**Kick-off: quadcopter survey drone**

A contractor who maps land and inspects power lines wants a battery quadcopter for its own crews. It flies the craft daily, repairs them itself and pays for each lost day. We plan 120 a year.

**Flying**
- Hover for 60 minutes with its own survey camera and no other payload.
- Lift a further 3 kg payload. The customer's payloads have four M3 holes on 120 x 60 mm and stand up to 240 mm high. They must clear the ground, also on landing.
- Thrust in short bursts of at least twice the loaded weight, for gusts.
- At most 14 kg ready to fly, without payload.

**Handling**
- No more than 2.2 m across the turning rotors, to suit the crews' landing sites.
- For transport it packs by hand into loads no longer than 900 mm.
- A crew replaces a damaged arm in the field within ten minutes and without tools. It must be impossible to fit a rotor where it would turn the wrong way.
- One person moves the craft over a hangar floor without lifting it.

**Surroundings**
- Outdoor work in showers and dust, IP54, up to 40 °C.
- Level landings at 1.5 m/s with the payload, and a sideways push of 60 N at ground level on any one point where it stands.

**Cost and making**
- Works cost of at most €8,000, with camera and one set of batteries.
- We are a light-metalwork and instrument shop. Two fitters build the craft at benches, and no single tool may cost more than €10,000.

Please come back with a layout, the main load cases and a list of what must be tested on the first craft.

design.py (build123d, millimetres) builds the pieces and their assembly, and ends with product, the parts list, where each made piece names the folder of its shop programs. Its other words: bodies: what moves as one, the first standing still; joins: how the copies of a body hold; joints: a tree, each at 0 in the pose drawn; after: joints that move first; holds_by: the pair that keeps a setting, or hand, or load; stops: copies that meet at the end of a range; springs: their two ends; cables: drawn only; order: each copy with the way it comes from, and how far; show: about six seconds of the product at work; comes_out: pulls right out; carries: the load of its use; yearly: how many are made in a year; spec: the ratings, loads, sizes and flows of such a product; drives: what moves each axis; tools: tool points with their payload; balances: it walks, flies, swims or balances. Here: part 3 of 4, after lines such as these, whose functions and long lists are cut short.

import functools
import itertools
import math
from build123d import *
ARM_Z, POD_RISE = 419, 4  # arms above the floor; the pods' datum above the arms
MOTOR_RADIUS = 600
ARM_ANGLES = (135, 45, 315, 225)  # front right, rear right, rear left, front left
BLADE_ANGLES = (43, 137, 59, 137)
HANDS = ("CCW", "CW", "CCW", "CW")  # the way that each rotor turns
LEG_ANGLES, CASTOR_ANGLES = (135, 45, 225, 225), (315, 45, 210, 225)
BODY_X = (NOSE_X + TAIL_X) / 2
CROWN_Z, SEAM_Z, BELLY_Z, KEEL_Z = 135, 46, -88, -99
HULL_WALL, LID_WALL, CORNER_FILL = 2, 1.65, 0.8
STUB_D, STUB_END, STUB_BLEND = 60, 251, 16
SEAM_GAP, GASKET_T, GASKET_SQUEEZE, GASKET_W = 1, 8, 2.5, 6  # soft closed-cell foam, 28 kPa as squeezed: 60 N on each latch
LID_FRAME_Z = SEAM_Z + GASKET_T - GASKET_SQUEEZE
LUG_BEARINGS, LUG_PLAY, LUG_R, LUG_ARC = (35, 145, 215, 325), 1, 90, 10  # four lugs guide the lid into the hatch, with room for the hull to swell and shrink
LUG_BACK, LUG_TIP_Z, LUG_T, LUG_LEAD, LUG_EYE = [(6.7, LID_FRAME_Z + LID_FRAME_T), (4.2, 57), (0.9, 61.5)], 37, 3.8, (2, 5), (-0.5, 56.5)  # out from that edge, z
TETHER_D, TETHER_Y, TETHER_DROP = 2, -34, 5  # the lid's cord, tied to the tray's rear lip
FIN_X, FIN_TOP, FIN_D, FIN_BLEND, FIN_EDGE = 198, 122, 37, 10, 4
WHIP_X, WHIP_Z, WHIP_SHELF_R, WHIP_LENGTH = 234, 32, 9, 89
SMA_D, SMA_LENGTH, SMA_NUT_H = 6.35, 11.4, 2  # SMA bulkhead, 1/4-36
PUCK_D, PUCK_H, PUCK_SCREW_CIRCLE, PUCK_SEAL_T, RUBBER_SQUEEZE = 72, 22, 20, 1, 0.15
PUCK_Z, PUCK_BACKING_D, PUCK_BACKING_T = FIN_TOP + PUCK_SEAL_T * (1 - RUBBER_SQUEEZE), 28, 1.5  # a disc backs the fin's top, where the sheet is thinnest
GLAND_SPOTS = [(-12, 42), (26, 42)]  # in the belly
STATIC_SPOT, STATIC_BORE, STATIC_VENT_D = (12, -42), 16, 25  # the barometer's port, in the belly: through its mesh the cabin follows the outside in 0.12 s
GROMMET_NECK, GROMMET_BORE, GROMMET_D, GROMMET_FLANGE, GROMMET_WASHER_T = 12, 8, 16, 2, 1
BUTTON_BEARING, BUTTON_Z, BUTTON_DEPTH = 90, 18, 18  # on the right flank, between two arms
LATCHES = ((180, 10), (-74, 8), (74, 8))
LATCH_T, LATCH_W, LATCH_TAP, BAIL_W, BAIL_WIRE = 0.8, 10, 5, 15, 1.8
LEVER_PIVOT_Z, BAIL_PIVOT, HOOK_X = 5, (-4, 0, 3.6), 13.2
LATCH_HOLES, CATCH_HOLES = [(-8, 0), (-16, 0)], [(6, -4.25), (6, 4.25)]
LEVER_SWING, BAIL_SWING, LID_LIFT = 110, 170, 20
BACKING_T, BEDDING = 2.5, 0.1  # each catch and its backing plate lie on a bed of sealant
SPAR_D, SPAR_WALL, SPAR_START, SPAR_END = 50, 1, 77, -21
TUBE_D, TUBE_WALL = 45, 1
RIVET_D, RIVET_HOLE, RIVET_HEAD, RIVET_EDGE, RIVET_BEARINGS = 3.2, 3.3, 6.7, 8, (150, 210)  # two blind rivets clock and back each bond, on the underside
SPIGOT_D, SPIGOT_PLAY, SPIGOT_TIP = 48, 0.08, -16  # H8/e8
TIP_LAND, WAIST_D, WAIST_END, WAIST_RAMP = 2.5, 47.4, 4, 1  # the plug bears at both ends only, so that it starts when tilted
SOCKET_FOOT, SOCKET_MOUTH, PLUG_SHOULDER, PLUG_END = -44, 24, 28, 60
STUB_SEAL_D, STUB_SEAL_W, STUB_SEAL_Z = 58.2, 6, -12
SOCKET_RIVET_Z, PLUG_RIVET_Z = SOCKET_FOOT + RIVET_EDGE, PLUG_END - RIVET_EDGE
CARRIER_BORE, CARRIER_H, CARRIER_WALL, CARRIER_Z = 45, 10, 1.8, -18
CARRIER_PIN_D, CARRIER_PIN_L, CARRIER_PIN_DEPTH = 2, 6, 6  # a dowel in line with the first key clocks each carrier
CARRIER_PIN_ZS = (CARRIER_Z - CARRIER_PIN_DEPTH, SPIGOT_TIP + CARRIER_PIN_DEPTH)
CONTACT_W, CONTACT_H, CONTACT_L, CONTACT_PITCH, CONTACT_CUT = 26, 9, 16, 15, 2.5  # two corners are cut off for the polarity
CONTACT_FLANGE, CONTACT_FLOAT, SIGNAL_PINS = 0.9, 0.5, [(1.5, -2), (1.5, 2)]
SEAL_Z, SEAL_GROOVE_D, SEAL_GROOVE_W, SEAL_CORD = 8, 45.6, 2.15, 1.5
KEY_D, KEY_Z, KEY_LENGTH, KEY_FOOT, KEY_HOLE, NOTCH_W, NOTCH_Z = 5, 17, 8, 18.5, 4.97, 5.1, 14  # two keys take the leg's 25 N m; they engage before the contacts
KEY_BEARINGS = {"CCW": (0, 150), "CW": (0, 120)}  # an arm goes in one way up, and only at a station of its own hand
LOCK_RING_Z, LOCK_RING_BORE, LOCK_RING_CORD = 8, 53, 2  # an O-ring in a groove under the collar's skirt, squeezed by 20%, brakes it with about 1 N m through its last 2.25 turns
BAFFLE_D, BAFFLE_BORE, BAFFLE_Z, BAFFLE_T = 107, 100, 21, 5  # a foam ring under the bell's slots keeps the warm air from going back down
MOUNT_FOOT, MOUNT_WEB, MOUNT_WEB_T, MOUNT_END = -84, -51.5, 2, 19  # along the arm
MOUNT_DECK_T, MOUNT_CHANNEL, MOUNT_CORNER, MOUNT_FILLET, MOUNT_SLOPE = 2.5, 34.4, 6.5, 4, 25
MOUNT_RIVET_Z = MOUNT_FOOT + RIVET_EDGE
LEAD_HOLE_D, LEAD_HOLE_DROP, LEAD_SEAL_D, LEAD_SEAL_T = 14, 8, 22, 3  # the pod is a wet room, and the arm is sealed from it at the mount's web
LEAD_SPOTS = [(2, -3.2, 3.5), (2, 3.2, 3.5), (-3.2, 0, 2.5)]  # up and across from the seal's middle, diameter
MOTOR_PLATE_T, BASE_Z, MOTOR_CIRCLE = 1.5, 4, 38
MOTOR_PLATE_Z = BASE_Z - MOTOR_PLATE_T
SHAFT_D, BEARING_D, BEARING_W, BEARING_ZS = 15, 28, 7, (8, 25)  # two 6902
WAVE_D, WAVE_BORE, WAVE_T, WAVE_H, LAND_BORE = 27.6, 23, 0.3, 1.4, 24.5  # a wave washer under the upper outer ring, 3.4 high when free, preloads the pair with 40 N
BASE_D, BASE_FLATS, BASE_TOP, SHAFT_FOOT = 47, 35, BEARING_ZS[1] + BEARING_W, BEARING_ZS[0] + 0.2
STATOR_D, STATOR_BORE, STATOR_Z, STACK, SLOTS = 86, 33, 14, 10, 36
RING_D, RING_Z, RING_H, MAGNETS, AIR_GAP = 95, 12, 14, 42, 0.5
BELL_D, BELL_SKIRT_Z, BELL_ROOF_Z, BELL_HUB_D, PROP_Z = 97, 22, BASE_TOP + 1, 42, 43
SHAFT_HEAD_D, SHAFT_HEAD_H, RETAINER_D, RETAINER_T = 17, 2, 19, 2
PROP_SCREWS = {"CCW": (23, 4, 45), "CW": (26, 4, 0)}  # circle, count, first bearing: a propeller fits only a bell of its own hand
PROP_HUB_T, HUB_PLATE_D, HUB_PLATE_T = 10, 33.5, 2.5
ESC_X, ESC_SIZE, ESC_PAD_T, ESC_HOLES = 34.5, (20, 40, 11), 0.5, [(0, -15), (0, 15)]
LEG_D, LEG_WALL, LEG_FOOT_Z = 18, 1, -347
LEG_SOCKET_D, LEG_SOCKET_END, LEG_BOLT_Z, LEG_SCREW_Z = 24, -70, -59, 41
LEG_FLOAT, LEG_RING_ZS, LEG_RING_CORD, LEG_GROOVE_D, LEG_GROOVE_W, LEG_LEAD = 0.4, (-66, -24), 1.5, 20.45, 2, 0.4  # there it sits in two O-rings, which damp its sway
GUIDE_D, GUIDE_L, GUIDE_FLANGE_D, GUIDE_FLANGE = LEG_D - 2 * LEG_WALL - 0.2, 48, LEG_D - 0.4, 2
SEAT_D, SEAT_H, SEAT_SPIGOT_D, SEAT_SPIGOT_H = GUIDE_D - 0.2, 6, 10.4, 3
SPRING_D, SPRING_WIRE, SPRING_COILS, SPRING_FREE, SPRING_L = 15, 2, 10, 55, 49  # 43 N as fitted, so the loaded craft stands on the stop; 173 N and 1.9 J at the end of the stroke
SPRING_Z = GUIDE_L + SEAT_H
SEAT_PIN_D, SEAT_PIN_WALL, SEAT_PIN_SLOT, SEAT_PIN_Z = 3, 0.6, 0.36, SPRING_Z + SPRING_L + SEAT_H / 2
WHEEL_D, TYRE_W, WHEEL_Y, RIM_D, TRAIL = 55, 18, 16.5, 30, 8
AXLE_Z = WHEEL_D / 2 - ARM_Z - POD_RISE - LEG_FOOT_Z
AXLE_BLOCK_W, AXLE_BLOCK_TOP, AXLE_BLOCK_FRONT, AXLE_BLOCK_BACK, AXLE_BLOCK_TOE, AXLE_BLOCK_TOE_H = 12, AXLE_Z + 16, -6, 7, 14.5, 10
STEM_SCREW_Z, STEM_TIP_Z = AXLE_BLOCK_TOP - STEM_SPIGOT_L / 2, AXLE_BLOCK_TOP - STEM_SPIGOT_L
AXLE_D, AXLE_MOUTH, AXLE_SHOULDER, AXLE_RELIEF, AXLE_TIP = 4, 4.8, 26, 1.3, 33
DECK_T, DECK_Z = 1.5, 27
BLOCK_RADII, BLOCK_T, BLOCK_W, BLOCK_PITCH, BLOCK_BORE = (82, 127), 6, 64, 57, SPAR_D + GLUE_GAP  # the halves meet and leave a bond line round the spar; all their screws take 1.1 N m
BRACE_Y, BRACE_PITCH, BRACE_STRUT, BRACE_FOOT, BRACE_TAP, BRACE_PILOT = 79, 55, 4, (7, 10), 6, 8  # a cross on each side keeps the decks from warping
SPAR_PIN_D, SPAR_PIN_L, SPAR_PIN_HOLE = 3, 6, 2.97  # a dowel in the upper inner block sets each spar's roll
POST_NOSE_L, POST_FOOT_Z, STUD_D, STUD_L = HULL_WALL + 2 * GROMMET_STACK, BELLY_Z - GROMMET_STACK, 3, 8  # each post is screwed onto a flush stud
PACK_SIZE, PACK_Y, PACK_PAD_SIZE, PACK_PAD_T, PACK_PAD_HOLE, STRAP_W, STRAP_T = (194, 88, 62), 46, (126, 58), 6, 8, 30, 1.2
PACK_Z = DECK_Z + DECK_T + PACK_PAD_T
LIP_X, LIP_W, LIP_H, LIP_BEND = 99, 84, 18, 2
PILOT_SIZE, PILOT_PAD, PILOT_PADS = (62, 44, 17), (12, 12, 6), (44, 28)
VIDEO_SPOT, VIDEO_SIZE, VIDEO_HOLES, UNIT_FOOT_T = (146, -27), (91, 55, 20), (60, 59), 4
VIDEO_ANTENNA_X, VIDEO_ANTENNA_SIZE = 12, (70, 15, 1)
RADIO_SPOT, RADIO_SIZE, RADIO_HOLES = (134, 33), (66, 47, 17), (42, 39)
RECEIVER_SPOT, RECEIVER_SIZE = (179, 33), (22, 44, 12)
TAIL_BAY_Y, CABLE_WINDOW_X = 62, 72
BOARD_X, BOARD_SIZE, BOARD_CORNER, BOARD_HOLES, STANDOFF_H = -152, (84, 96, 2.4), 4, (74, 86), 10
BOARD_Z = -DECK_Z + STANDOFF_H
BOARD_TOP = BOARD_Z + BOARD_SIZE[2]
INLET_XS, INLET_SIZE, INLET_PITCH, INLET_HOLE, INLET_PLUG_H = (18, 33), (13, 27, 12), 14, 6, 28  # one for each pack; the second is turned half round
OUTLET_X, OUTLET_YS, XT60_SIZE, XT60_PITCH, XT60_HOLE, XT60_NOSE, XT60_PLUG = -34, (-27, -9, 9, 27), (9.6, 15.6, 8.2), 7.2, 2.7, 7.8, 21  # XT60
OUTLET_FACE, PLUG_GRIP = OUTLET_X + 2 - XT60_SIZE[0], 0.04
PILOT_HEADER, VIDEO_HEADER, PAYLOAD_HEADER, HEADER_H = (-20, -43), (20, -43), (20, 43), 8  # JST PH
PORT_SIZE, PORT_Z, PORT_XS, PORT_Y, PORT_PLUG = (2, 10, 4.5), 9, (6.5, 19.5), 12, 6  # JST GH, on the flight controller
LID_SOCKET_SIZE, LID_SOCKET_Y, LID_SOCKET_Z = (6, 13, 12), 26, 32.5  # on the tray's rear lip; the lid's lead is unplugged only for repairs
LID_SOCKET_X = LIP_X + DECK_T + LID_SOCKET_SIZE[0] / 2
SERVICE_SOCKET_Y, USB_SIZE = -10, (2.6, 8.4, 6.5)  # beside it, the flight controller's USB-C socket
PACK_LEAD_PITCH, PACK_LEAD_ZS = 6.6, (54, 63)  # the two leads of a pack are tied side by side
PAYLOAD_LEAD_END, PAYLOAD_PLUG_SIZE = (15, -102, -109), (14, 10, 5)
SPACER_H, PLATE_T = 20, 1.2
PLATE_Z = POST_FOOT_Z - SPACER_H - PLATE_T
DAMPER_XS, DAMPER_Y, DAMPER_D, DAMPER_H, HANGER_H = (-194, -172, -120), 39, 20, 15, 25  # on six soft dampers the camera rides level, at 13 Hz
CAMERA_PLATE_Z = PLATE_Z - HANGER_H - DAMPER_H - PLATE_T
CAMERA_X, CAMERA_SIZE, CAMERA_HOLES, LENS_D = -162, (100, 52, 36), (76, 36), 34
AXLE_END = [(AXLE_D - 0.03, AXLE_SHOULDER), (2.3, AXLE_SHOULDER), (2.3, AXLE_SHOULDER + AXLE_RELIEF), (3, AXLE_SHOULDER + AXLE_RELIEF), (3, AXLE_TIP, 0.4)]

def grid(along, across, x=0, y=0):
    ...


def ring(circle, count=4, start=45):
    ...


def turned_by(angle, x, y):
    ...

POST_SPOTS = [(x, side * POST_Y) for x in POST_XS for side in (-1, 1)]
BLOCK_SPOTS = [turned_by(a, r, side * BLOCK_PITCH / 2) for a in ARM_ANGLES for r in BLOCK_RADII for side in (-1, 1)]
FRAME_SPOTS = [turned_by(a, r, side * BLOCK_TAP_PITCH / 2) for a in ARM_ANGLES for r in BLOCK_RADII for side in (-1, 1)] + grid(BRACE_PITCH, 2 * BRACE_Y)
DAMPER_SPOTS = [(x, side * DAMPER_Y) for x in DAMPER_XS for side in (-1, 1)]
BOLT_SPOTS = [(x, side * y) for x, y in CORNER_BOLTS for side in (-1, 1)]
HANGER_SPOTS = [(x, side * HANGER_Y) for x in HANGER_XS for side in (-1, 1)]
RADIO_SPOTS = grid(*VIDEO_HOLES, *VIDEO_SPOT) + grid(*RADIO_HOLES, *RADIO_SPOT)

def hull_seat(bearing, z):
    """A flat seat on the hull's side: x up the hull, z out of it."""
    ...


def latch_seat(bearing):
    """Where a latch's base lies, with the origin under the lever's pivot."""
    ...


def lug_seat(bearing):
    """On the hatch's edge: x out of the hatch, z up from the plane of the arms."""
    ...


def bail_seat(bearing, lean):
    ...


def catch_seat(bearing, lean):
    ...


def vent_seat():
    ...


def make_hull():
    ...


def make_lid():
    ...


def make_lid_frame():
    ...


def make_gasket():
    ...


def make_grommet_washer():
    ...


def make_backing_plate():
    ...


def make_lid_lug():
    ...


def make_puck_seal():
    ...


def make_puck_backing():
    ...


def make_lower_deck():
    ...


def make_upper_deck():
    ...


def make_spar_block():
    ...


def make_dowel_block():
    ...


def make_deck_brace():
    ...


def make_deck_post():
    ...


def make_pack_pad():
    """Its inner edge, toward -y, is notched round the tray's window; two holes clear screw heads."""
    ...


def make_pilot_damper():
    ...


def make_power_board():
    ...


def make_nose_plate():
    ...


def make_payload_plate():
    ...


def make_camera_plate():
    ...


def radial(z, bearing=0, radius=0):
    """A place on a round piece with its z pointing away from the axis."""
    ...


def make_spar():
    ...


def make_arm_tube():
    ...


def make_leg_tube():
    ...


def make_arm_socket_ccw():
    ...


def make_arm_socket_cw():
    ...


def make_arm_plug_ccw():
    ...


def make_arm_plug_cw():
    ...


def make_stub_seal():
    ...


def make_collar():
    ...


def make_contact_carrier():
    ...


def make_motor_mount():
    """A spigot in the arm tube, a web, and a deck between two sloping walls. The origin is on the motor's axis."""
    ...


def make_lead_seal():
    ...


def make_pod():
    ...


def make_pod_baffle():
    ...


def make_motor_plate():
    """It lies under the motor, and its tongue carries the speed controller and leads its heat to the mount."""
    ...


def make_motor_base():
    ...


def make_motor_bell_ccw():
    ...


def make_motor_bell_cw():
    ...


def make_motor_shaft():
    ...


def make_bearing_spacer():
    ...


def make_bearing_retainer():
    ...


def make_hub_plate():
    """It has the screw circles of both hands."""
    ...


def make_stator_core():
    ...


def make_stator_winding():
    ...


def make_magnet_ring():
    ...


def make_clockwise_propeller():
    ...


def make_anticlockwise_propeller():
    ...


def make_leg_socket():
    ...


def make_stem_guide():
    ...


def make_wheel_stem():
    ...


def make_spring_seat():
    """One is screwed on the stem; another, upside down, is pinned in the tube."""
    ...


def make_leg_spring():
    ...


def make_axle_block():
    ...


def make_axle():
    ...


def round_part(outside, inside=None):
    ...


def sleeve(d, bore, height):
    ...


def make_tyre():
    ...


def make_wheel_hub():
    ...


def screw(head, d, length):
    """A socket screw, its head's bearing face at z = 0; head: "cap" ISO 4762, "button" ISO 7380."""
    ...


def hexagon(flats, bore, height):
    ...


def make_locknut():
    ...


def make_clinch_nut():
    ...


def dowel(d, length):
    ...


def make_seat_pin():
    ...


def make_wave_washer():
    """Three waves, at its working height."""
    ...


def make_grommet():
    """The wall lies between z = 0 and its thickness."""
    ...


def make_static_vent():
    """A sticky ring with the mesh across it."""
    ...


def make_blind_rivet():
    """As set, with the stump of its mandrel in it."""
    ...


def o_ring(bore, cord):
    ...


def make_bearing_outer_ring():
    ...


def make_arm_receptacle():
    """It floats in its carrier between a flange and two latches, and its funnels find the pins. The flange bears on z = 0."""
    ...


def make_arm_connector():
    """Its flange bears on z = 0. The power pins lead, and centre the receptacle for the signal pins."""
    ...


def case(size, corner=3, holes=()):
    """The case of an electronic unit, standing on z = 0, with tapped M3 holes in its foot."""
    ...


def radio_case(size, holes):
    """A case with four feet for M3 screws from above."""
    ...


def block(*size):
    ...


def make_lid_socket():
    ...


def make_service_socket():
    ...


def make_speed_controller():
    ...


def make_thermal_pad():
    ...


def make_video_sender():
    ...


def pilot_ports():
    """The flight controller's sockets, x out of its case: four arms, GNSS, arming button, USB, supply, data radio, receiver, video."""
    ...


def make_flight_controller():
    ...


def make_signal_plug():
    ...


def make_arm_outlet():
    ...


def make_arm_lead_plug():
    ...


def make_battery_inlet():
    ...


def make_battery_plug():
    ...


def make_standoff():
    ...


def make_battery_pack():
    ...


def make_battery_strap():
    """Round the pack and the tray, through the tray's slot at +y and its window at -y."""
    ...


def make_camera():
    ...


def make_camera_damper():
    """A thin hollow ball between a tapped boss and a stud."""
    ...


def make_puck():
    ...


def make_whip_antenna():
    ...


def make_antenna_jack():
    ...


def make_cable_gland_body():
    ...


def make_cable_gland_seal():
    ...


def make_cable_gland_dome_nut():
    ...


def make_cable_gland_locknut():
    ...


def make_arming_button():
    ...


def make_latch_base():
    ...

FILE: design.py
def make_latch_lever():
    top, tail = LEVER_PIVOT_Z + 3.8, -27
    with BuildPart() as lever:
        with BuildSketch(Plane.XZ):
            Polygon((2.5, top), (3.6, LEVER_PIVOT_Z), (1.5, 1.6), (-8, 1.4), (-20, 3), (tail, 5.5), (tail, 6.5), (-14, top), align=None)
            with Locations((0, LEVER_PIVOT_Z)):
                Circle(1.05, mode=Mode.SUBTRACT)
            with Locations(BAIL_PIVOT[::2]):
                Circle(BAIL_WIRE / 2 + 0.05, mode=Mode.SUBTRACT)
        extrude(amount=LATCH_W / 2, both=True)
        with BuildSketch(Plane.XZ):  # a channel, open at its pivot end
            Polygon((5, top + 1), (5, 0), (tail, 0), (tail, 6.5 - LATCH_T), (-14, top - LATCH_T), (-3.5, top - LATCH_T), (-3.5, top + 1), align=None)
        extrude(amount=LATCH_W / 2 - LATCH_T, both=True, mode=Mode.SUBTRACT)
    return lever.part


def make_latch_bail():
    x, y, z = BAIL_PIVOT[0], (BAIL_W - BAIL_WIRE) / 2, BAIL_PIVOT[2]
    nose, grip = HOOK_X + BAIL_WIRE / 2, LATCH_W / 2 - LATCH_T
    with BuildPart() as bail:
        with BuildLine():
            path = FilletPolyline((x, -grip, z), (x, -y, z), (nose, -y, z), (nose, y, z), (x, y, z), (x, grip, z), radius=1.1)
        with BuildSketch(Plane((x, -grip, z), z_dir=(0, -1, 0))):
            Circle(BAIL_WIRE / 2)
        sweep(path=path)
    return bail.part


def make_latch_catch():
    with BuildPart() as catch:
        with BuildSketch():
            with Locations((5, 0)):
                RectangleRounded(10, BAIL_W, 3.5)
            with Locations(*CATCH_HOLES):
                Circle(1.35, mode=Mode.SUBTRACT)
        extrude(amount=LATCH_T)
        with BuildSketch(Plane.XZ):  # the hook
            Polygon((-LATCH_T, 0.6), (0, 0), (1, 0), (1, LATCH_T), (0, 1.2), (0, 4.3), (1, 5.4), (0.4, 6), (-LATCH_T, 4.6), align=None)
        extrude(amount=3.75, both=True)
    return catch.part


# Places

BODY = Pos(0, 0, ARM_Z)
FLIP = Rot(180, 0, 0)
ARMS = [BODY * Rot(0, 0, angle) for angle in ARM_ANGLES]
COUPLINGS = [arm * Plane((STUB_END, 0, 0), x_dir=(0, 0, 1), z_dir=(1, 0, 0)).location for arm in ARMS]
MOUNTS = [coupling * Pos(0, 0, MOTOR_RADIUS - STUB_END) for coupling in COUPLINGS]
KEYS = [coupling * radial(KEY_Z, bearing, KEY_FOOT) for coupling, hand in zip(COUPLINGS, HANDS) for bearing in KEY_BEARINGS[hand]]
SPAR_RIVETS = [coupling * radial(SOCKET_RIVET_Z, bearing, SPAR_D / 2) for coupling in COUPLINGS for bearing in RIVET_BEARINGS]
ARM_RIVETS = [frame * radial(z, bearing, TUBE_D / 2) for coupling, mount in zip(COUPLINGS, MOUNTS) for frame, z in ((coupling, PLUG_RIVET_Z), (mount, MOUNT_RIVET_Z)) for bearing in RIVET_BEARINGS]
PODS = [arm * Pos(MOTOR_RADIUS, 0, POD_RISE) for arm in ARMS]
ROTORS = [pod * Rot(0, 0, blade - angle) for pod, blade, angle in zip(PODS, BLADE_ANGLES, ARM_ANGLES)]
LEGS = [pod * Rot(0, 0, leg - angle) for pod, leg, angle in zip(PODS, LEG_ANGLES, ARM_ANGLES)]
CASTORS = [pod * Pos(0, 0, LEG_FOOT_Z) * Rot(0, 0, castor - angle) for pod, castor, angle in zip(PODS, CASTOR_ANGLES, ARM_ANGLES)]
AXLES = [castor * Pos(TRAIL, 0, 0) * radial(AXLE_Z, bearing) for castor in CASTORS for bearing in (90, -90)]
BLOCKS = [arm * Pos(r, 0, 0) * Plane.YZ.location for arm in ARMS for r in BLOCK_RADII]
LATCH_SEATS = [BODY * latch_seat(bearing) for bearing, lean in LATCHES]
BAIL_SEATS = [BODY * bail_seat(*latch) for latch in LATCHES]
CATCH_SEATS = [BODY * catch_seat(*latch) for latch in LATCHES]
PILOT = BODY * Pos(0, 0, PILOT_PAD[2] - DECK_Z)
PORTS = [PILOT * port for port in pilot_ports()]
LID_PORT = BODY * Location((LID_SOCKET_X, LID_SOCKET_Y, LID_SOCKET_Z + LID_SOCKET_SIZE[2]), (0, -90, 0))
LEAD_Z = BOARD_TOP + XT60_SIZE[2] / 2
BOARD = BODY * Location((BOARD_X, 0, 0), 180)
OUTLETS = [BOARD * Pos(OUTLET_FACE, y, LEAD_Z) for y in OUTLET_YS]
INLETS = [BOARD * Location((x, 0, BOARD_TOP), angle) for x, angle in zip(INLET_XS, (0, 180))]
BUTTON = BODY * hull_seat(BUTTON_BEARING, BUTTON_Z)


def at(spots, z, turn=Location(), frames=(BODY,)):
    return [frame * Pos(x, y, z) * turn for frame in frames for x, y in spots]


def each(frames, z=0, turn=Location()):
    return at([(0, 0)], z, turn, frames)


def copies(piece, places):
    return [place * piece for place in places]


if __name__ == "__main__":
    m3x5, m3x6, m3x8, m25x6 = screw("button", 3, 5), screw("button", 3, 6), screw("button", 3, 8), screw("button", 2.5, 6)
    clinch_nut, locknut, washer = make_clinch_nut(), make_locknut(), sleeve(7, 3.2, 0.5)
    carrier, spar_block = make_contact_carrier(), make_spar_block()
    rivet, hanger = make_blind_rivet(), sleeve(6, 3, HANGER_H)
    bearings = [pod * Pos(0, 0, z) for pod in PODS for z in BEARING_ZS]
    packs, glands = [BODY * Rot(0, 0, angle) * Pos(0, PACK_Y, 0) for angle in (180, 0)], at(GLAND_SPOTS, BELLY_Z, FLIP)
    spring_seat, grommet_washer = make_spring_seat(), make_grommet_washer()
    fin_top = BODY * Pos(FIN_X, 0, FIN_TOP)
    assembly = Compound(children=[
        BODY * make_hull(),  # Hull-1
        BODY * make_lid(),  # Lid-1
        BODY * Pos(0, 0, LID_FRAME_Z) * make_lid_frame(),  # Lid frame-1
        BODY * Pos(0, 0, SEAM_Z - GASKET_SQUEEZE / 2) * make_gasket(),  # Lid gasket-1
        *copies(make_latch_base(), LATCH_SEATS),  # Latch base
        *copies(make_latch_lever(), LATCH_SEATS),  # Latch lever
        *copies(make_latch_bail(), BAIL_SEATS),  # Latch bail
        *copies(make_latch_catch(), CATCH_SEATS),  # Latch catch
        *copies(m25x6, at(LATCH_HOLES, -HULL_WALL, FLIP, LATCH_SEATS)),  # Latch screw
        *copies(m25x6, at(CATCH_HOLES, LATCH_T, frames=CATCH_SEATS)),  # Catch screw
        *copies(make_backing_plate(), at([(CATCH_HOLES[0][0], 0)], -2 * BEDDING - LID_WALL - BACKING_T, frames=CATCH_SEATS)),  # Backing plate
        BODY * vent_seat() * sleeve(14, 2, 1),  # Membrane vent-1
        BODY * Pos(*STATIC_SPOT, BELLY_Z) * FLIP * make_static_vent(),  # Static vent-1
        *copies(make_lid_lug(), [BODY * lug_seat(bearing) for bearing in LUG_BEARINGS]),  # Lid lug
        fin_top * make_puck_seal(),  # Puck seal-1
        BODY * Pos(FIN_X, 0, PUCK_Z) * make_puck(),  # GNSS puck-1
        fin_top * Pos(0, 0, -LID_WALL - PUCK_BACKING_T) * make_puck_backing(),  # Puck backing-1
        *copies(m3x8, at(ring(PUCK_SCREW_CIRCLE, 3, 0), -LID_WALL - PUCK_BACKING_T, FLIP, [fin_top])),  # Puck screw
        BODY * Pos(WHIP_X, 0, WHIP_Z + SMA_NUT_H) * make_whip_antenna(),  # Whip antenna-1
        BODY * Pos(WHIP_X, 0, WHIP_Z) * hexagon(8, SMA_D, SMA_NUT_H),  # Jack nut-1
        BODY * Pos(WHIP_X, 0, WHIP_Z - HULL_WALL) * make_antenna_jack(),  # Antenna jack-1
        *copies(make_cable_gland_body(), glands),  # Gland body
        *copies(make_cable_gland_seal(), glands),  # Gland seal
        *copies(make_cable_gland_dome_nut(), glands),  # Gland dome nut
        BUTTON * make_arming_button(),  # Arming button-1
        *copies(make_cable_gland_locknut(), glands),  # Gland nut
        BUTTON * Pos(0, 0, -HULL_WALL) * FLIP * hexagon(14, 12, 3),  # Button nut-1
        BODY * Pos(VIDEO_ANTENNA_X, 0, BELLY_Z + HULL_WALL) * block(*VIDEO_ANTENNA_SIZE),  # Video antenna-1
        BODY * Pos(0, 0, -DECK_Z - DECK_T) * make_lower_deck(),  # Lower deck-1
        BODY * Pos(0, 0, DECK_Z) * make_upper_deck(),  # Upper deck-1
        *copies(spar_block, each(BLOCKS, 0, Rot(0, 0, 180))),  # Lower spar block
        *copies(spar_block, BLOCKS[1::2]),  # Upper spar block
        *copies(make_dowel_block(), BLOCKS[0::2]),  # Dowel block
        *copies(dowel(SPAR_PIN_D, SPAR_PIN_L), at([(BLOCK_RADII[0], 0)], DECK_Z - SPAR_PIN_L, frames=ARMS)),  # Spar dowel
        *copies(make_deck_brace(), at([(0, -BRACE_Y), (0, BRACE_Y)], 0, Rot(90, 0, 0))),  # Deck brace
        *copies(m3x6, at(FRAME_SPOTS, -DECK_Z - DECK_T, FLIP) + at(FRAME_SPOTS, DECK_Z + DECK_T)),  # Frame screw, thread lock
        *copies(screw("cap", 3, 60), at(BLOCK_SPOTS, DECK_Z + DECK_T)),  # Deck screw, thread lock
        *copies(clinch_nut, at(BLOCK_SPOTS + RADIO_SPOTS, -DECK_Z - DECK_T, FLIP)),  # Deck nut
        *copies(make_deck_post(), at(POST_SPOTS, POST_FOOT_Z)),  # Deck post
        *copies(round_part([(STUD_D, 0), (STUD_D, STUD_L, 0.35)]), at(POST_SPOTS, -DECK_Z, FLIP)),  # Post stud
        *copies(make_grommet(), at(POST_SPOTS, BELLY_Z)),  # Hull grommet
        *copies(grommet_washer, at(POST_SPOTS, POST_FOOT_Z + POST_NOSE_L - GROMMET_WASHER_T) + at(POST_SPOTS, POST_FOOT_Z)),  # Grommet washer
        *copies(make_pack_pad(), each(packs, DECK_Z + DECK_T)),  # Battery pad
        *copies(make_battery_pack(), each(packs, PACK_Z)),  # Battery pack
        *copies(make_battery_strap(), each(packs, DECK_Z)),  # Battery strap
        *copies(make_pilot_damper(), at(grid(*PILOT_PADS), -DECK_Z)),  # Controller damper
        PILOT * make_flight_controller(),  # Flight controller-1
        *copies(make_signal_plug(), PORTS + [LID_PORT]),  # Signal plug
        BODY * Pos(LID_SOCKET_X, LID_SOCKET_Y, LID_SOCKET_Z) * make_lid_socket(),  # Lid socket-1
        BODY * Pos(LID_SOCKET_X, SERVICE_SOCKET_Y, LID_SOCKET_Z) * make_service_socket(),  # Service socket-1
        BODY * Pos(*VIDEO_SPOT, -DECK_Z) * make_video_sender(),  # Video sender-1
        BODY * Pos(*RADIO_SPOT, -DECK_Z) * radio_case(RADIO_SIZE, RADIO_HOLES),  # Data radio-1
        *copies(m3x8, at(RADIO_SPOTS, UNIT_FOOT_T - DECK_Z)),  # Radio screw, thread lock
        BODY * Pos(*RECEIVER_SPOT, -DECK_Z) * case(RECEIVER_SIZE, 2),  # Control receiver-1
        BOARD * Pos(0, 0, BOARD_Z) * make_power_board(),  # Power board-1
        *copies(make_standoff(), at(grid(*BOARD_HOLES, BOARD_X), -DECK_Z)),  # Board standoff
        *copies(m3x6, at(grid(*BOARD_HOLES, BOARD_X), -DECK_Z - DECK_T, FLIP)),  # Standoff screw
        *copies(m3x6, at(grid(*BOARD_HOLES, BOARD_X), BOARD_TOP)),  # Board screw
        *copies(make_arm_outlet(), OUTLETS),  # Arm outlet
        *copies(make_arm_lead_plug(), OUTLETS),  # Arm lead plug
        *copies(make_battery_inlet(), INLETS),  # Battery inlet
        *copies(make_battery_plug(), each(INLETS, INLET_SIZE[2])),  # Battery plug
        BODY * Location(PAYLOAD_LEAD_END, (0, 90, 0)) * block(*PAYLOAD_PLUG_SIZE[::-1]),  # Payload plug-1
        BODY * Pos(0, 0, PLATE_Z) * make_nose_plate(),  # Nose plate-1
        BODY * Pos(0, 0, PLATE_Z) * make_payload_plate(),  # Payload plate-1
        *copies(sleeve(6, 3.2, SPACER_H), at(POST_SPOTS, POST_FOOT_Z - SPACER_H)),  # Belly spacer
        *copies(screw("button", 3, 30), at(POST_SPOTS, PLATE_Z, FLIP)),  # Belly screw, thread lock
        *copies(m3x8, at(BOLT_SPOTS, PLATE_Z, FLIP)),  # Corner bolt
        *copies(locknut, at(BOLT_SPOTS, PLATE_Z + PLATE_T)),  # Corner nut
        *copies(hanger, at(DAMPER_SPOTS, PLATE_Z - HANGER_H)),  # Camera hanger
        *copies(hanger, at(HANGER_SPOTS, PLATE_Z - HANGER_H)),  # Payload hanger
        *copies(m3x8, at(DAMPER_SPOTS + HANGER_SPOTS, PLATE_Z + PLATE_T)),  # Hanger screw, thread lock
        *copies(make_camera_damper(), at(DAMPER_SPOTS, CAMERA_PLATE_Z + PLATE_T)),  # Camera damper
        *copies(m3x6, at(DAMPER_SPOTS, CAMERA_PLATE_Z, FLIP)),  # Damper screw
        BODY * Pos(0, 0, CAMERA_PLATE_Z) * make_camera_plate(),  # Camera plate-1
        BODY * Pos(CAMERA_X, 0, CAMERA_PLATE_Z + PLATE_T) * make_camera(),  # Survey camera-1
        *copies(m3x6, at(grid(*CAMERA_HOLES, CAMERA_X), CAMERA_PLATE_Z, FLIP)),  # Camera screw
        *copies(make_spar(), each(COUPLINGS, SPAR_START - STUB_END)),  # Spar
        *copies(make_arm_socket_ccw(), COUPLINGS[0::2]),  # Arm socket CCW
        *copies(make_arm_socket_cw(), COUPLINGS[1::2]),  # Arm socket CW
        *copies(rivet, SPAR_RIVETS),  # Spar rivet
        *copies(make_stub_seal(), each(COUPLINGS, STUB_SEAL_Z)),  # Stub seal
        *copies(carrier, each(COUPLINGS, CARRIER_Z, FLIP)),  # Socket carrier
        *copies(make_arm_receptacle(), each(COUPLINGS, CARRIER_Z)),  # Arm receptacle
        *copies(o_ring(LOCK_RING_BORE, LOCK_RING_CORD), each(COUPLINGS, LOCK_RING_Z)),  # Collar ring
        *copies(make_collar(), COUPLINGS),  # Collar
        *copies(make_arm_plug_ccw(), COUPLINGS[0::2]),  # Arm plug CCW
        *copies(make_arm_plug_cw(), COUPLINGS[1::2]),  # Arm plug CW
        *copies(carrier, each(COUPLINGS, SPIGOT_TIP)),  # Plug carrier
        *copies(dowel(CARRIER_PIN_D, CARRIER_PIN_L), [coupling * radial(z, 0, WAIST_D / 2 - CARRIER_PIN_L) for coupling in COUPLINGS for z in CARRIER_PIN_ZS]),  # Carrier dowel
        *copies(make_arm_connector(), each(COUPLINGS, SPIGOT_TIP)),  # Arm connector
        *copies(o_ring(SEAL_GROOVE_D - 0.6, SEAL_CORD), each(COUPLINGS, SEAL_Z)),  # Plug seal
        *copies(dowel(KEY_D, KEY_LENGTH), KEYS),  # Plug key
        *copies(make_arm_tube(), each(COUPLINGS, PLUG_SHOULDER)),  # Arm tube
        *copies(rivet, ARM_RIVETS),  # Arm rivet
        *copies(make_motor_mount(), MOUNTS),  # Motor mount
        *copies(make_lead_seal(), at([(-LEAD_HOLE_DROP, 0)], MOUNT_WEB - LEAD_SEAL_T, frames=MOUNTS)),  # Lead seal
        *copies(make_pod(), PODS),  # Motor pod
        *copies(make_pod_baffle(), each(PODS, BAFFLE_Z)),  # Pod baffle
        *copies(make_motor_plate(), each(PODS, MOTOR_PLATE_Z)),  # Motor plate
        *copies(make_thermal_pad(), at([(ESC_X, 0)], MOTOR_PLATE_Z, FLIP, PODS)),  # Thermal pad
        *copies(make_speed_controller(), at([(ESC_X, 0)], MOTOR_PLATE_Z - ESC_PAD_T, FLIP, PODS)),  # Speed controller
        *copies(m3x6, at([(ESC_X + x, y) for x, y in ESC_HOLES], BASE_Z, frames=PODS)),  # Controller screw, thread lock
        *copies(make_motor_base(), PODS),  # Motor base
        *copies(screw("cap", 4, 14), at(ring(MOTOR_CIRCLE), -MOUNT_DECK_T, FLIP, PODS)),  # Motor screw, thread lock
        *copies(make_stator_core(), each(PODS, STATOR_Z)),  # Motor stator
        *copies(make_stator_winding(), each(PODS, STATOR_Z)),  # Motor winding
        *copies(make_bearing_outer_ring(), bearings),  # Bearing outer ring
        *copies(sleeve(19.2, SHAFT_D, BEARING_W), bearings),  # Bearing inner ring
        *copies(make_wave_washer(), each(PODS, BEARING_ZS[1] - WAVE_H)),  # Wave washer
        *copies(make_motor_bell_ccw(), ROTORS[0::2]),  # Motor bell CCW
        *copies(make_motor_bell_cw(), ROTORS[1::2]),  # Motor bell CW
        *copies(make_magnet_ring(), each(ROTORS, RING_Z)),  # Motor rotor ring
        *copies(make_motor_shaft(), ROTORS),  # Motor shaft
        *copies(sleeve(19, SHAFT_D + 0.1, BELL_ROOF_Z - BASE_TOP), each(ROTORS, BASE_TOP)),  # Bearing shim
        *copies(make_bearing_spacer(), each(ROTORS, BEARING_ZS[0] + BEARING_W)),  # Bearing spacer
        *copies(make_bearing_retainer(), each(ROTORS, BEARING_ZS[0], FLIP)),  # Bearing retainer
        *copies(screw("button", 5, 10), each(ROTORS, BEARING_ZS[0] - RETAINER_T, FLIP)),  # Shaft screw, thread lock
        *copies(make_anticlockwise_propeller(), each(ROTORS[0::2], PROP_Z)),  # Propeller CCW
        *copies(make_clockwise_propeller(), each(ROTORS[1::2], PROP_Z)),  # Propeller CW
        *copies(make_hub_plate(), each(ROTORS, PROP_Z + PROP_HUB_T)),  # Hub plate
        *copies(screw("button", 3, 20), [place for rotor, hand in zip(ROTORS, HANDS) for place in at(ring(*PROP_SCREWS[hand]), PROP_Z + PROP_HUB_T + HUB_PLATE_T, frames=[rotor])]),  # Hub screw, thread lock
        *copies(make_leg_socket(), LEGS),  # Leg socket
        *copies(o_ring(LEG_D, LEG_RING_CORD), [leg * Pos(0, 0, z) for leg in LEGS for z in LEG_RING_ZS]),  # Leg ring
        *copies(make_leg_tube(), each(LEGS, LEG_FOOT_Z)),  # Leg tube
        *copies(screw("button", 3, 30), each(LEGS, 0, radial(LEG_BOLT_Z, 90, LEG_SOCKET_D / 2))),  # Leg bolt
        *copies(locknut, each(LEGS, 0, radial(LEG_BOLT_Z, -90, LEG_SOCKET_D / 2))),  # Leg nut
        *copies(m3x5, each(LEGS, LEG_FOOT_Z, radial(LEG_SCREW_Z, 0, LEG_D / 2))),  # Leg screw
        *copies(make_stem_guide(), each(LEGS, LEG_FOOT_Z)),  # Stem guide
        *copies(spring_seat, each(CASTORS, GUIDE_L) + each(LEGS, LEG_FOOT_Z + SPRING_Z + SPRING_L + SEAT_H, FLIP)),  # Spring seat
        *copies(make_seat_pin(), each(LEGS, LEG_FOOT_Z, radial(SEAT_PIN_Z, 90))),  # Seat pin
        *copies(screw("button", 3, 16), each(CASTORS, SPRING_Z + SEAT_SPIGOT_H)),  # Seat screw
        *copies(make_leg_spring(), each(LEGS, LEG_FOOT_Z + SPRING_Z)),  # Leg spring
        *copies(make_wheel_stem(), CASTORS),  # Wheel stem
        *copies(make_axle_block(), at([(0, AXLE_BLOCK_W / 2)], 0, Rot(90, 0, 0), CASTORS)),  # Axle block
        *copies(screw("button", 3, 10), each(CASTORS, 0, radial(STEM_SCREW_Z, 0, AXLE_BLOCK_BACK))),  # Stem screw, thread lock
        *copies(m3x5, each(CASTORS, 0, radial(AXLE_Z, 0, TRAIL + AXLE_END[0][0] / 2 + 5))),  # Axle screw, thread lock
        *copies(make_axle(), AXLES[::2]),  # Axle
        *copies(make_wheel_hub(), each(AXLES, WHEEL_Y)),  # Wheel hub
        *copies(make_tyre(), each(AXLES, WHEEL_Y)),  # Tyre

        *copies(washer, each(AXLES, AXLE_SHOULDER)),  # Axle washer
        *copies(locknut, each(AXLES, AXLE_SHOULDER + 0.5)),  # Axle nut
    ])


def some(name, n, count=1):
    """The copies of a piece that belong to arm, latch or wheel n."""
    return [f"{name}-{(n - 1) * count + k + 1}" for k in range(count)]


def every(name, count):
    return some(name, 1, count)


def handed(name, n):
    """The copy for arm n of a piece that is made in both hands."""
    return f"{name} {HANDS[n - 1]}-{(n + 1) // 2}"


def point(place, *xyz):
    return [round(v, 3) for v in (place * Pos(*xyz)).position]


def way(place, *xyz):
    return [round(v, 5) for v in (place * Pos(*xyz)).position - place.position]


def thread(d, pitch, start, end, male=False, spots=((0, 0),)):
    return [{"male": male, "d": d, "pitch": pitch, "from": [x, y, start], "to": [x, y, end]} for x, y in spots]


def made(folder, material, finish, **more):
    return {"folder": folder, "material": material, "finish": finish, **more}


def unit(name, material, finish, grams, **more):
    return {"bought": name, "material": material, "finish": finish, "grams": grams, **more}


def standard(name, finish="stainless steel"):
    return {"bought": name, "finish": finish}


def put(names, direction=None, travel=40):
    return {"put": names, "from": direction, "travel": travel} if direction else {"put": names}


UP, DOWN = [0, 0, 1], [0, 0, -1]
FOUR, THREE = (1, 2, 3, 4), (1, 2, 3)
PROPELLERS = [handed("Propeller", n) for n in FOUR]
ALLOY, SHEET, STAINLESS, STAINLESS_SHEET = "aluminium 6061-T6", "aluminium 5052-H32", "stainless steel 303", "stainless steel 304"
STEM_ALLOY, AXLE_STEEL, ACETAL = "aluminium 7075-T6", "stainless steel 420", "acetal (POM)"
WHITE, BLACK = "#f1efea paint", "black anodised"
LATCH = "draw latch 42 x 15 with tapped base, wire bail, stainless, 200 N"
MOTOR = "frameless brushless outrunner motor 8610, 36N42P, 100 KV, 50 V, 2 N m rated, 4 N m peak, sensorless"
GLAND = "cable gland M12 x 1.5, cable 3.5 to 7 mm, nylon, IP68"
RIVET = "blind rivet 3.2 x 6, dome, aluminium, grip 1.5 to 3.5"
HANGER = "aluminium round spacer M3 x 25, threaded, outside 6"
WHEEL = "aircraft wheel 55 x 18, bore 4, foam rubber on nylon, 15 kg"


def hull_steps():
    steps = [put(["Hull-1"])]
    for n, seat in zip(THREE, LATCH_SEATS):
        steps += [put([f"Latch {part}-{n}" for part in ("base", "lever", "bail")], way(seat, 0, 0, 1), 15),
                  {"put": some("Latch screw", n, 2), "path": [way(seat, 0, 0, -32), [0, 0, 60]]}]
    steps += [{"put": ["Antenna jack-1"], "path": [[0, 0, -14], [-45, 0, 0], [-60, 0, 0], [0, 0, 80]]}, put(["Jack nut-1"], UP, 15), put(["Whip antenna-1"], UP, 15),
              *[put([f"Gland {part}-{n}" for part in ("body", "seal", "dome nut")], DOWN) for n in (1, 2)], put(["Arming button-1"], way(BUTTON, 0, 0, 1)),
              {"put": ["Button nut-1"], "path": [way(BUTTON, 0, 0, -30), [0, 0, 60]]}, put(every("Gland nut", 2) + ["Video antenna-1"], UP, 150), put(["Static vent-1", *every("Hull grommet", 8)], DOWN, 15)]
    board = [put(["Power board-1"]), put(every("Arm outlet", 4) + every("Battery inlet", 2), UP, 10)]
    deck = [put(["Lower deck-1"]), put(every("Deck nut", len(BLOCK_SPOTS + RADIO_SPOTS)), DOWN, 10), put(every("Post stud", 8), UP, 15), put(every("Deck post", 8), DOWN, 10), put(some("Grommet washer", 1, 8), DOWN, 10),
            put(["Video sender-1", "Data radio-1", "Control receiver-1"], UP), put(every("Radio screw, thread lock", len(RADIO_SPOTS)), UP, 30),
            put(every("Board standoff", 4), UP), put(every("Standoff screw", 4), DOWN, 15), {"group": "board", "steps": board}, put(["@board"], UP), put(every("Board screw", 4), UP, 15),
            put(every("Controller damper", 4), UP), put(["Flight controller-1"], UP),
            *[{"put": [f"Signal plug-{k + 1}"], "path": [way(port, 5, 0, 0), [0, 0, 30]]} for k, port in enumerate(PORTS)],
            {"put": every("Arm lead plug", 4), "path": [way(BOARD, -XT60_NOSE - 1, 0, 0), [0, 0, 40]]}, put(every("Lower spar block", 8) + every("Deck brace", 2), UP),
            put(some("Frame screw, thread lock", 1, len(FRAME_SPOTS)), DOWN, 15)]
    hanger_screws = every("Hanger screw, thread lock", len(DAMPER_SPOTS + HANGER_SPOTS))
    nose = [put(["Nose plate-1"]), put(every("Camera hanger", 6) + some("Payload hanger", 1, 2), DOWN, 10), put(hanger_screws[:-2], UP, 15), put(every("Camera damper", 6), DOWN, 15)]
    tail = [put(["Payload plate-1"]), put(some("Payload hanger", 2, 2), DOWN, 10), put(hanger_screws[-2:], UP, 15)]
    camera = [put(["Camera plate-1"]), put(["Survey camera-1"], UP, 15), put(every("Camera screw", 4), DOWN, 15)]
    return steps + [{"group": "deck", "steps": deck}, {"put": ["@deck"], "path": [[0, 0, 10], [BODY_X, 0, 0], [0, 0, 140]]}, put(some("Grommet washer", 2, 8), DOWN, 10), put(every("Belly spacer", 8), DOWN, 10),
                    {"group": "nose plate", "steps": nose}, put(["@nose plate"], DOWN), {"group": "payload plate", "steps": tail}, put(["@payload plate"], DOWN),
                    put(every("Belly screw, thread lock", 8), DOWN), put(every("Corner bolt", 4), DOWN, 15), put(every("Corner nut", 4), UP, 8),
                    {"group": "camera", "steps": camera}, put(["@camera"], DOWN, 50), put(every("Damper screw", 6), DOWN, 15)]


def radial_steps(name, places, numbers):
    return [put([f"{name}-{k}"], way(places[k - 1], 0, 0, 1), 15) for k in numbers]


def socket_steps(n):
    out, back = way(ARMS[n - 1], 1, 0, 0), way(ARMS[n - 1], -1, 0, 0)
    socket = [put([handed("Arm socket", n)]), put([f"Carrier dowel-{2 * n - 1}"], UP, 15), put([f"Socket carrier-{n}"], out, 60), put([f"Arm receptacle-{n}"], out, 70),
              put([f"Stub seal-{n}"], back), put([f"Spar-{n}"], back), *radial_steps("Spar rivet", SPAR_RIVETS, (2 * n - 1, 2 * n))]
    block = [put([f"Dowel block-{n}"]), put([f"Spar dowel-{n}"], UP, 10)]
    # Spar and seats are abraded and degreased. Once home, the spar is buttered at both blocks with a toughened epoxy for 80 C, and turned once round, which fills the lower seats.
    # The upper halves are buttered too; all cure with the upper deck screwed down and the four sockets level in a jig.
    return [{"group": f"socket {n}", "steps": socket}, put([f"@socket {n}"], out, 200), {"group": f"block {n}", "steps": block}, put([f"@block {n}"], UP, 80), put([f"Collar ring-{n}"], out)]


def arm_steps(n):
    out, back = way(ARMS[n - 1], 1, 0, 0), way(ARMS[n - 1], -1, 0, 0)
    lower, upper = [[f"Bearing {ring}-{k}" for ring in ("outer ring", "inner ring")] for k in (2 * n - 1, 2 * n)]
    # Each bearing is pressed on by its inner ring. The lower outer ring is bonded in its seat and takes the thrust; the upper one is greased, and slides on the wave washer.
    # The rotor is balanced to G6.3 with epoxy putty inside its bell, which is not drawn
    rotor = [put([handed("Motor bell", n)]), put([f"Motor shaft-{n}"], UP), put([f"Motor rotor ring-{n}"], DOWN), put([f"Bearing shim-{n}"], DOWN), put(upper, DOWN), put([f"Bearing spacer-{n}"], DOWN)]
    motor = [put([f"Motor base-{n}"]), put([f"Motor stator-{n}", f"Motor winding-{n}"], UP), put([f"Wave washer-{n}"], UP), {"group": f"rotor {n}", "steps": rotor}, put([f"@rotor {n}"], UP),
             put(lower, DOWN), put([f"Bearing retainer-{n}"], DOWN), put([f"Shaft screw, thread lock-{n}"], DOWN)]
    controller = [put([f"Motor plate-{n}"]), put([f"Thermal pad-{n}"], DOWN), put([f"Speed controller-{n}"], DOWN), put(some("Controller screw, thread lock", n, 2), UP, 15)]
    mount = [put([f"Motor mount-{n}"]), put([f"Lead seal-{n}"], back)]
    socket = [put([f"Leg socket-{n}"]), put(some("Leg ring", n, 2), DOWN, 60)]
    arm = [put([handed("Arm plug", n)]), put([f"Plug seal-{n}"], back), *radial_steps("Plug key", KEYS, (2 * n - 1, 2 * n)),
           put([f"Carrier dowel-{2 * n}"], UP, 15), put([f"Plug carrier-{n}"], back), put([f"Arm connector-{n}"], back), put([f"Collar-{n}"], out, 70), put([f"Arm tube-{n}"], out, 50),
           {"group": f"mount {n}", "steps": mount}, put([f"@mount {n}"], out), *radial_steps("Arm rivet", ARM_RIVETS, range(4 * n - 3, 4 * n + 1)),
           put([f"Motor pod-{n}"], out, 100), {"group": f"leg socket {n}", "steps": socket}, put([f"@leg socket {n}"], UP, 110),
           {"group": f"controller {n}", "steps": controller}, put([f"@controller {n}"], UP, 50), put([f"Pod baffle-{n}"], UP, 20),
           {"group": f"motor {n}", "steps": motor}, put([f"@motor {n}"], UP), put(some("Motor screw, thread lock", n, 4), DOWN, 70)]
    return [{"group": f"arm {n}", "steps": arm}, put([f"@arm {n}"], out, 60)]  # the arm is pushed home, and only then is its collar screwed on


def leg_steps(n):
    leg, castor = LEGS[n - 1], CASTORS[n - 1]
    strut = [put([f"Stem guide-{n}"]), put([f"Wheel stem-{n}"], DOWN, 60), put([f"Spring seat-{n}"], UP, 10), put([f"Seat screw-{n}"], UP, 20)]
    steps = [put([f"Leg tube-{n}"]), put([f"Spring seat-{n + 4}"], DOWN, 120), put([f"Seat pin-{n}"], way(leg, 0, 1, 0), 25), put([f"Leg spring-{n}"], DOWN, 110),
             {"group": f"strut {n}", "steps": strut}, put([f"@strut {n}"], DOWN, 70), put([f"Leg screw-{n}"], way(leg, 1, 0, 0), 15),
             put([f"Axle block-{n}"], DOWN, 15), put([f"Axle-{n}"], way(castor, 0, 1, 0), 50), put([f"Stem screw, thread lock-{n}", f"Axle screw, thread lock-{n}"], way(castor, 1, 0, 0), 15)]
    for k in (2 * n - 1, 2 * n):
        side = way(AXLES[k - 1], 0, 0, 1)
        steps += [put([f"Wheel hub-{k}", f"Tyre-{k}"], side), put([f"Axle washer-{k}"], side, 15), put([f"Axle nut-{k}"], side, 15)]
    return [{"group": f"leg {n}", "steps": steps}, put([f"@leg {n}"], DOWN, 60), put([f"Leg bolt-{n}"], way(leg, 0, 1, 0)), put([f"Leg nut-{n}"], way(leg, 0, -1, 0), 15)]


def top_steps():
    lid = [put(["Lid-1"]), put(["Membrane vent-1"], UP, 10), put(["Puck seal-1"], UP, 10), put(["GNSS puck-1"], UP, 10),
           put(["Puck backing-1"], DOWN, 90), put(every("Puck screw", 3), DOWN, 90), put(every("Lid lug", 4), DOWN, 20)]
    for n, seat in zip(THREE, CATCH_SEATS):
        lid += [put([f"Backing plate-{n}"], way(seat, 0, 0, -1), 15), put([f"Latch catch-{n}"], way(seat, 0, 0, 1), 15), put(some("Catch screw", n, 2), way(seat, 0, 0, 1), 15)]
    lid += [put(["Lid frame-1"], DOWN, 25), put(["Lid gasket-1"], DOWN, 20)]
    steps = [put(every("Battery pad", 2), UP, 80), put(every("Battery pack", 2), UP, 80), {"put": every("Battery strap", 2), "in_place": "threaded"},
             put([*every("Battery plug", 2), "Lid socket-1", "Service socket-1"], UP, 70), put([f"Signal plug-{len(PORTS) + 1}"], UP), put(["Payload plug-1"], DOWN), {"group": "lid", "steps": lid},
             {**put(["@lid"], UP, 60), "aside": {f"Latch bail-{n}": way(seat, 0, 0, 12) for n, seat in zip(THREE, LATCH_SEATS)}}]  # the bails are swung open, not pushed aside
    return steps + [put(PROPELLERS, UP, 20), put(every("Hub plate", 4), UP, 20), put(every("Hub screw, thread lock", 16), UP, 30)]


def arm_joins(n):
    socket, plug, bell = handed("Arm socket", n), handed("Arm plug", n), handed("Motor bell", n)
    glued = [("Plug carrier", "Arm connector"), ("Arm tube", "Motor mount"), ("Motor mount", "Lead seal"), ("Arm tube", "Motor pod"), ("Motor plate", "Thermal pad"), ("Motor base", "Motor stator"),
             ("Motor pod", "Pod baffle")]
    return ([[f"{a}-{n}", f"{b}-{n}", "glue"] for a, b in glued]
            + [[socket, other, "glue"] for other in (f"Spar-{n}", f"Socket carrier-{n}", f"Stub seal-{n}", f"Carrier dowel-{2 * n - 1}")]
            + [[f"Spar-{n}", half, "glue"] for half in (*some("Lower spar block", n, 2), f"Dowel block-{n}", f"Upper spar block-{n}")]
            + [[plug, other, "glue"] for other in (f"Arm tube-{n}", f"Plug carrier-{n}", f"Carrier dowel-{2 * n}")]
            + [[f"Arm receptacle-{n}", f"Socket carrier-{n}", "snap"], [bell, f"Motor rotor ring-{n}", "glue"], [f"Motor shaft-{n}", bell, "press"], [f"Spar dowel-{n}", f"Dowel block-{n}", "press"]]
            + [[key, plug, "press"] for key in some("Plug key", n, 2)]
            + [[f"Bearing outer ring-{2 * n - 1}", f"Motor base-{n}", "glue"], [f"Seat pin-{n}", f"Leg tube-{n}", "press"]]
            + [[inner, f"Motor shaft-{n}", "press"] for inner in some("Bearing inner ring", n, 2)]
            + [[f"Arm outlet-{n}", "Power board-1", "solder"], [f"Arm lead plug-{n}", f"Arm outlet-{n}", "press"]])  # the plug holds by its sprung contacts and pulls out by hand


def latch_joints(n):
    seat, bail = LATCH_SEATS[n - 1], BAIL_SEATS[n - 1]
    return [{"name": f"lever {n}", "type": "hinge", "on": "airframe", "moves": f"lever {n}", "at": point(seat, 0, 0, LEVER_PIVOT_Z), "axis": way(seat, 0, 1, 0),
             "range": [0, LEVER_SWING], "after": {f"bail {n}": BAIL_SWING}, "holds_by": [f"Latch bail-{n}", f"Latch catch-{n}"]},
            {"name": f"bail {n}", "type": "hinge", "on": f"lever {n}", "moves": f"bail {n}", "at": point(bail, *BAIL_PIVOT), "axis": way(seat, 0, -1, 0), "slack": True}]


def lead(d, colour, corners, frame=BODY, ends_on="airframe"):
    """A cable that runs straight from corner to corner and rounds each at 3.5 diameters."""
    points = [(frame * Pos(*corner)).position for corner in corners]
    runs = [(b - a).normalized() for a, b in zip(points, points[1:])]
    stations = [(points[0], runs[0])]
    for corner, before, after in zip(points[1:], runs, runs[1:]):
        cut = 3.5 * d * math.tan(math.radians(before.get_angle(after)) / 2)
        stations += [(corner - before * cut, before), (corner + after * cut, after)]
    stations.append((points[-1], runs[-1]))
    through = [["airframe", [round(v, 2) for v in place], [round(v, 4) for v in run]] for place, run in stations]
    through[-1][0] = ends_on
    return {"d": d, "finish": f"{colour} rubber", "through": through}


def from_port(k, reach):
    """The first two corners of a cable that leaves the flight controller's socket k."""
    return [point(BODY.inverse() * PORTS[k], x, 0, 0) for x in (PORT_PLUG - PORT_SIZE[0], reach)]


def from_header(spot, height):
    return [point(BODY.inverse() * BOARD, *spot, z) for z in (BOARD_TOP + HEADER_H, height)]


def arm_cables(n):
    """The power leads are laid out from the board's end of the hull: x toward the nose."""
    angle, outlet_y, pod, forward = ARM_ANGLES[n - 1] + 180, OUTLET_YS[n - 1], PODS[n - 1], BODY * Rot(0, 0, 180)
    far = math.cos(math.radians(angle)) < 0
    socket_r, plug_x = STUB_END + CARRIER_Z + CONTACT_FLANGE - CONTACT_L, STUB_END + SPIGOT_TIP - CONTACT_FLANGE + CONTACT_L - MOTOR_RADIUS
    esc_z, plug_end = MOTOR_PLATE_Z - ESC_PAD_T - ESC_SIZE[2], -BOARD_X + OUTLET_FACE - XT60_PLUG

    def along(r, y, z):
        return (*turned_by(angle, r, y), z)

    def through_seal(pole, k):
        up, across, d = LEAD_SPOTS[k]
        return [(plug_x, pole, -POD_RISE), (-130, pole, -POD_RISE), *[(x, across, up - LEAD_HOLE_DROP - POD_RISE) for x in (-90, -42)]]
    cables = [lead(2.5, "white", [*from_port(n - 1, 14), *[(*turned_by(ARM_ANGLES[n - 1], r, 0), z) for r, z in ((62, -4), (150, -4), (190, 0), (socket_r, 0))]])]
    for side, colour in ((-1, "red"), (1, "black")):
        y, z, across = outlet_y + side * XT60_PITCH / 2, 2 if far else LEAD_Z, -side * XT60_PITCH / 2
        r = (y - across * math.cos(math.radians(angle))) / math.sin(math.radians(angle))
        climb = [(70, y, LEAD_Z), (46, y, z)] if far else []
        pole = math.copysign(CONTACT_PITCH / 2, across)
        cables.append(lead(3.5, colour, [(plug_end, y, LEAD_Z), *climb, along(r, across, z), along(150, across, z), along(195, pole, 0), along(socket_r, pole, 0)], forward))
        past, pad_y = (-15, -10) if pole > 0 else (-20, -17)
        cables.append(lead(3.5, colour, [*through_seal(pole, pole > 0), (-14, past, -25), (ESC_X, pad_y, -25), (ESC_X, pad_y, esc_z)], pod))
    cables.append(lead(2.5, "white", [*through_seal(0, 2), (-16, -16, -31), (8, -16, -31), (ESC_X, -3, -31), (ESC_X, -3, esc_z)], pod))
    for y, x, colour in ((4, -7, "red"), (10, 0, "yellow"), (16, 7, "blue")):
        cables.append(lead(2.5, colour, [(ESC_X, y, esc_z), (ESC_X, y, -20), (x, 35, -20), (x, 35, STATOR_Z - 2.5)], pod))
    return cables


def pack_leads(side, inlet, z):
    """Each pack has both its leads at its front, side by side up to a plug of its own."""
    top = BOARD_TOP + INLET_SIZE[2] + INLET_PLUG_H
    leads = []
    for pole, colour in ((1, "red"), (-1, "black")):
        pin = point(BODY.inverse() * inlet, 0, pole * INLET_PITCH / 2, 0)[:2]
        beside = math.copysign(PACK_LEAD_PITCH / 2, pin[1])
        y = side * PACK_Y + beside
        leads.append(lead(6, colour, [(-PACK_SIZE[0] / 2, y, z), (-122 - side * beside / 2, y, z), (*pin, z), (*pin, top)]))
    return leads


def hull_cables():
    video_end, video_z = VIDEO_SPOT[0] - VIDEO_SIZE[0] / 2, VIDEO_SIZE[2] / 2 - DECK_Z
    radio_end, radio_z = RADIO_SPOT[0] - RADIO_SIZE[0] / 2, RADIO_SIZE[2] / 2 - DECK_Z
    lid_socket, service_socket, antenna_x = (LID_SOCKET_X, LID_SOCKET_Y), (LID_SOCKET_X, SERVICE_SOCKET_Y), VIDEO_ANTENNA_X + VIDEO_ANTENNA_SIZE[0] / 2 - 7
    camera_gland, payload_gland = GLAND_SPOTS
    video_x, payload_x = BOARD_X - VIDEO_HEADER[0], BOARD_X - PAYLOAD_HEADER[0]
    lip_eye, lug = (TETHER_Y, DECK_Z + DECK_T + LIP_BEND + LIP_H - TETHER_DROP), lug_seat(LUG_BEARINGS[-1])
    tether = [(LIP_X, *lip_eye), (116, *lip_eye), (165, -25, 36), (170, -50, 30), (120, -70, 30), (130, -88, 40), point(lug, -6, -22, LUG_EYE[1]), *[point(lug, LUG_EYE[0], y, LUG_EYE[1]) for y in (-11, 0)]]

    def under_deck(y, z):
        """From the video sender down through the lower deck's window."""
        return [(video_end, y, video_z), (CABLE_WINDOW_X, y, video_z), (CABLE_WINDOW_X, y, z)]
    return [
        *pack_leads(1, INLETS[0], PACK_LEAD_ZS[0]), *pack_leads(-1, INLETS[1], PACK_LEAD_ZS[1]),
        lead(3, "grey", [*from_port(7, 22), (-78, 0, 6), (-120, 0, 6), *from_header(PILOT_HEADER, 6)[::-1]]),
        lead(3, "black", [*from_port(4, 18), (PORT_XS[0], 40, 14), (40, 20, 14), (*lid_socket, 14), (*lid_socket, LID_SOCKET_Z)]),
        lead(3, "black", [*from_port(6, 18), (PORT_XS[0], -40, 14), (40, -20, 14), (*service_socket, 14), (*service_socket, LID_SOCKET_Z)]),
        lead(3, "black", [point(BODY.inverse() * LID_PORT, PORT_PLUG - PORT_SIZE[0], 0, 0), (*lid_socket, 84), (112, -65, 82), (150, -55, 80), (135, 55, 80), (168, 45, 78), (FIN_X, 0, 80), (FIN_X, 0, PUCK_Z)], ends_on="lid"),
        {**lead(TETHER_D, "white", tether, ends_on="lid"), "finish": "white fabric"},
        lead(2.5, "grey", [*from_port(5, 22), (0, 62, 14), *[point(BODY.inverse() * BUTTON, 0, 0, -depth) for depth in (45, BUTTON_DEPTH)]]),
        lead(2.5, "grey", [*from_port(8, 19), (80, 22, radio_z), (radio_end, 22, radio_z)]),
        lead(2.5, "grey", [*from_port(9, 19), (80, 5, 6), (150, 5, 6), (*RECEIVER_SPOT, 6), (*RECEIVER_SPOT, RECEIVER_SIZE[2] - DECK_Z)]),
        lead(2.5, "grey", [*from_port(10, 17), (70, -22, -12), (video_end, -22, -12)]),
        lead(2, "black", [(*RADIO_SPOT, RADIO_SIZE[2] - DECK_Z), (*RADIO_SPOT, 0), (200, 0, 0), (224, 0, 0), (WHIP_X, 0, 10), (WHIP_X, 0, WHIP_Z - HULL_WALL - 8)]),
        lead(2, "black", [*under_deck(-14, -60), (antenna_x, 0, -72), (antenna_x, 0, BELLY_Z + HULL_WALL + VIDEO_ANTENNA_SIZE[2])]),
        lead(3, "red", [*under_deck(-9, -45), (-110, 10, -45), (video_x, 66, -45), (video_x, 66, 6), *from_header(VIDEO_HEADER, 6)[::-1]]),
        lead(3.5, "black", [*under_deck(-4, -64), (*camera_gland, -64), (*camera_gland, -125), (-14, -20, -125), (-20, -55, -101),
                            (-58, -106, -101), (-70, -108, -126), (-90, -66, -132), (-92, -12, -133), (CAMERA_X + CAMERA_SIZE[0] / 2, -12, -133)]),
        lead(4, "black", [*from_header(PAYLOAD_HEADER, 9), (payload_x, -73, 9), (payload_x, -73, -50), (-110, -8, -55), (*payload_gland, -55), (*payload_gland, -127),
                          (-10, -45, -127), (-14, -92, PAYLOAD_LEAD_END[2]), (0, *PAYLOAD_LEAD_END[1:]), PAYLOAD_LEAD_END]),
    ]


product = {
    "name": "Quadcopter survey drone",
    "yearly": 120,
    "pieces": {
        "Hull": made("hull", "PA6", WHITE),
        "Lid": made("lid", "ASA", WHITE),
        "Lid frame": made("lid_frame", "ABS", "white plastic"),
        "Lid gasket": made("lid_gasket", "foam", "black foam"),
        "Backing plate": made("backing_plate", ALLOY, "aluminium", threads=thread(2.5, 0.45, 0, BACKING_T, spots=[(0, y) for x, y in CATCH_HOLES])),
        "Lid lug": made("lid_lug", "PA12", "white plastic"),
        "Puck backing": made("puck_backing", ALLOY, "aluminium"),
        "Puck seal": made("puck_seal", "rubber EPDM", "black rubber"),
        "Lower deck": made("lower_deck", ALLOY, BLACK),
        "Upper deck": made("upper_deck", SHEET, BLACK),
        "Lower spar block": made("spar_block", ALLOY, BLACK),
        "Upper spar block": made("spar_block", ALLOY, BLACK),
        "Dowel block": made("dowel_block", ALLOY, BLACK),
        "Deck brace": made("deck_brace", ALLOY, BLACK),
        "Deck post": made("deck_post", ALLOY, "aluminium"),
        "Grommet washer": made("grommet_washer", ALLOY, "aluminium"),
        "Battery pad": made("battery_pad", "foam", "black foam"),
        "Controller damper": made("controller_damper", "foam", "grey foam"),
        "Power board": made("power_board", "FR4", "green"),
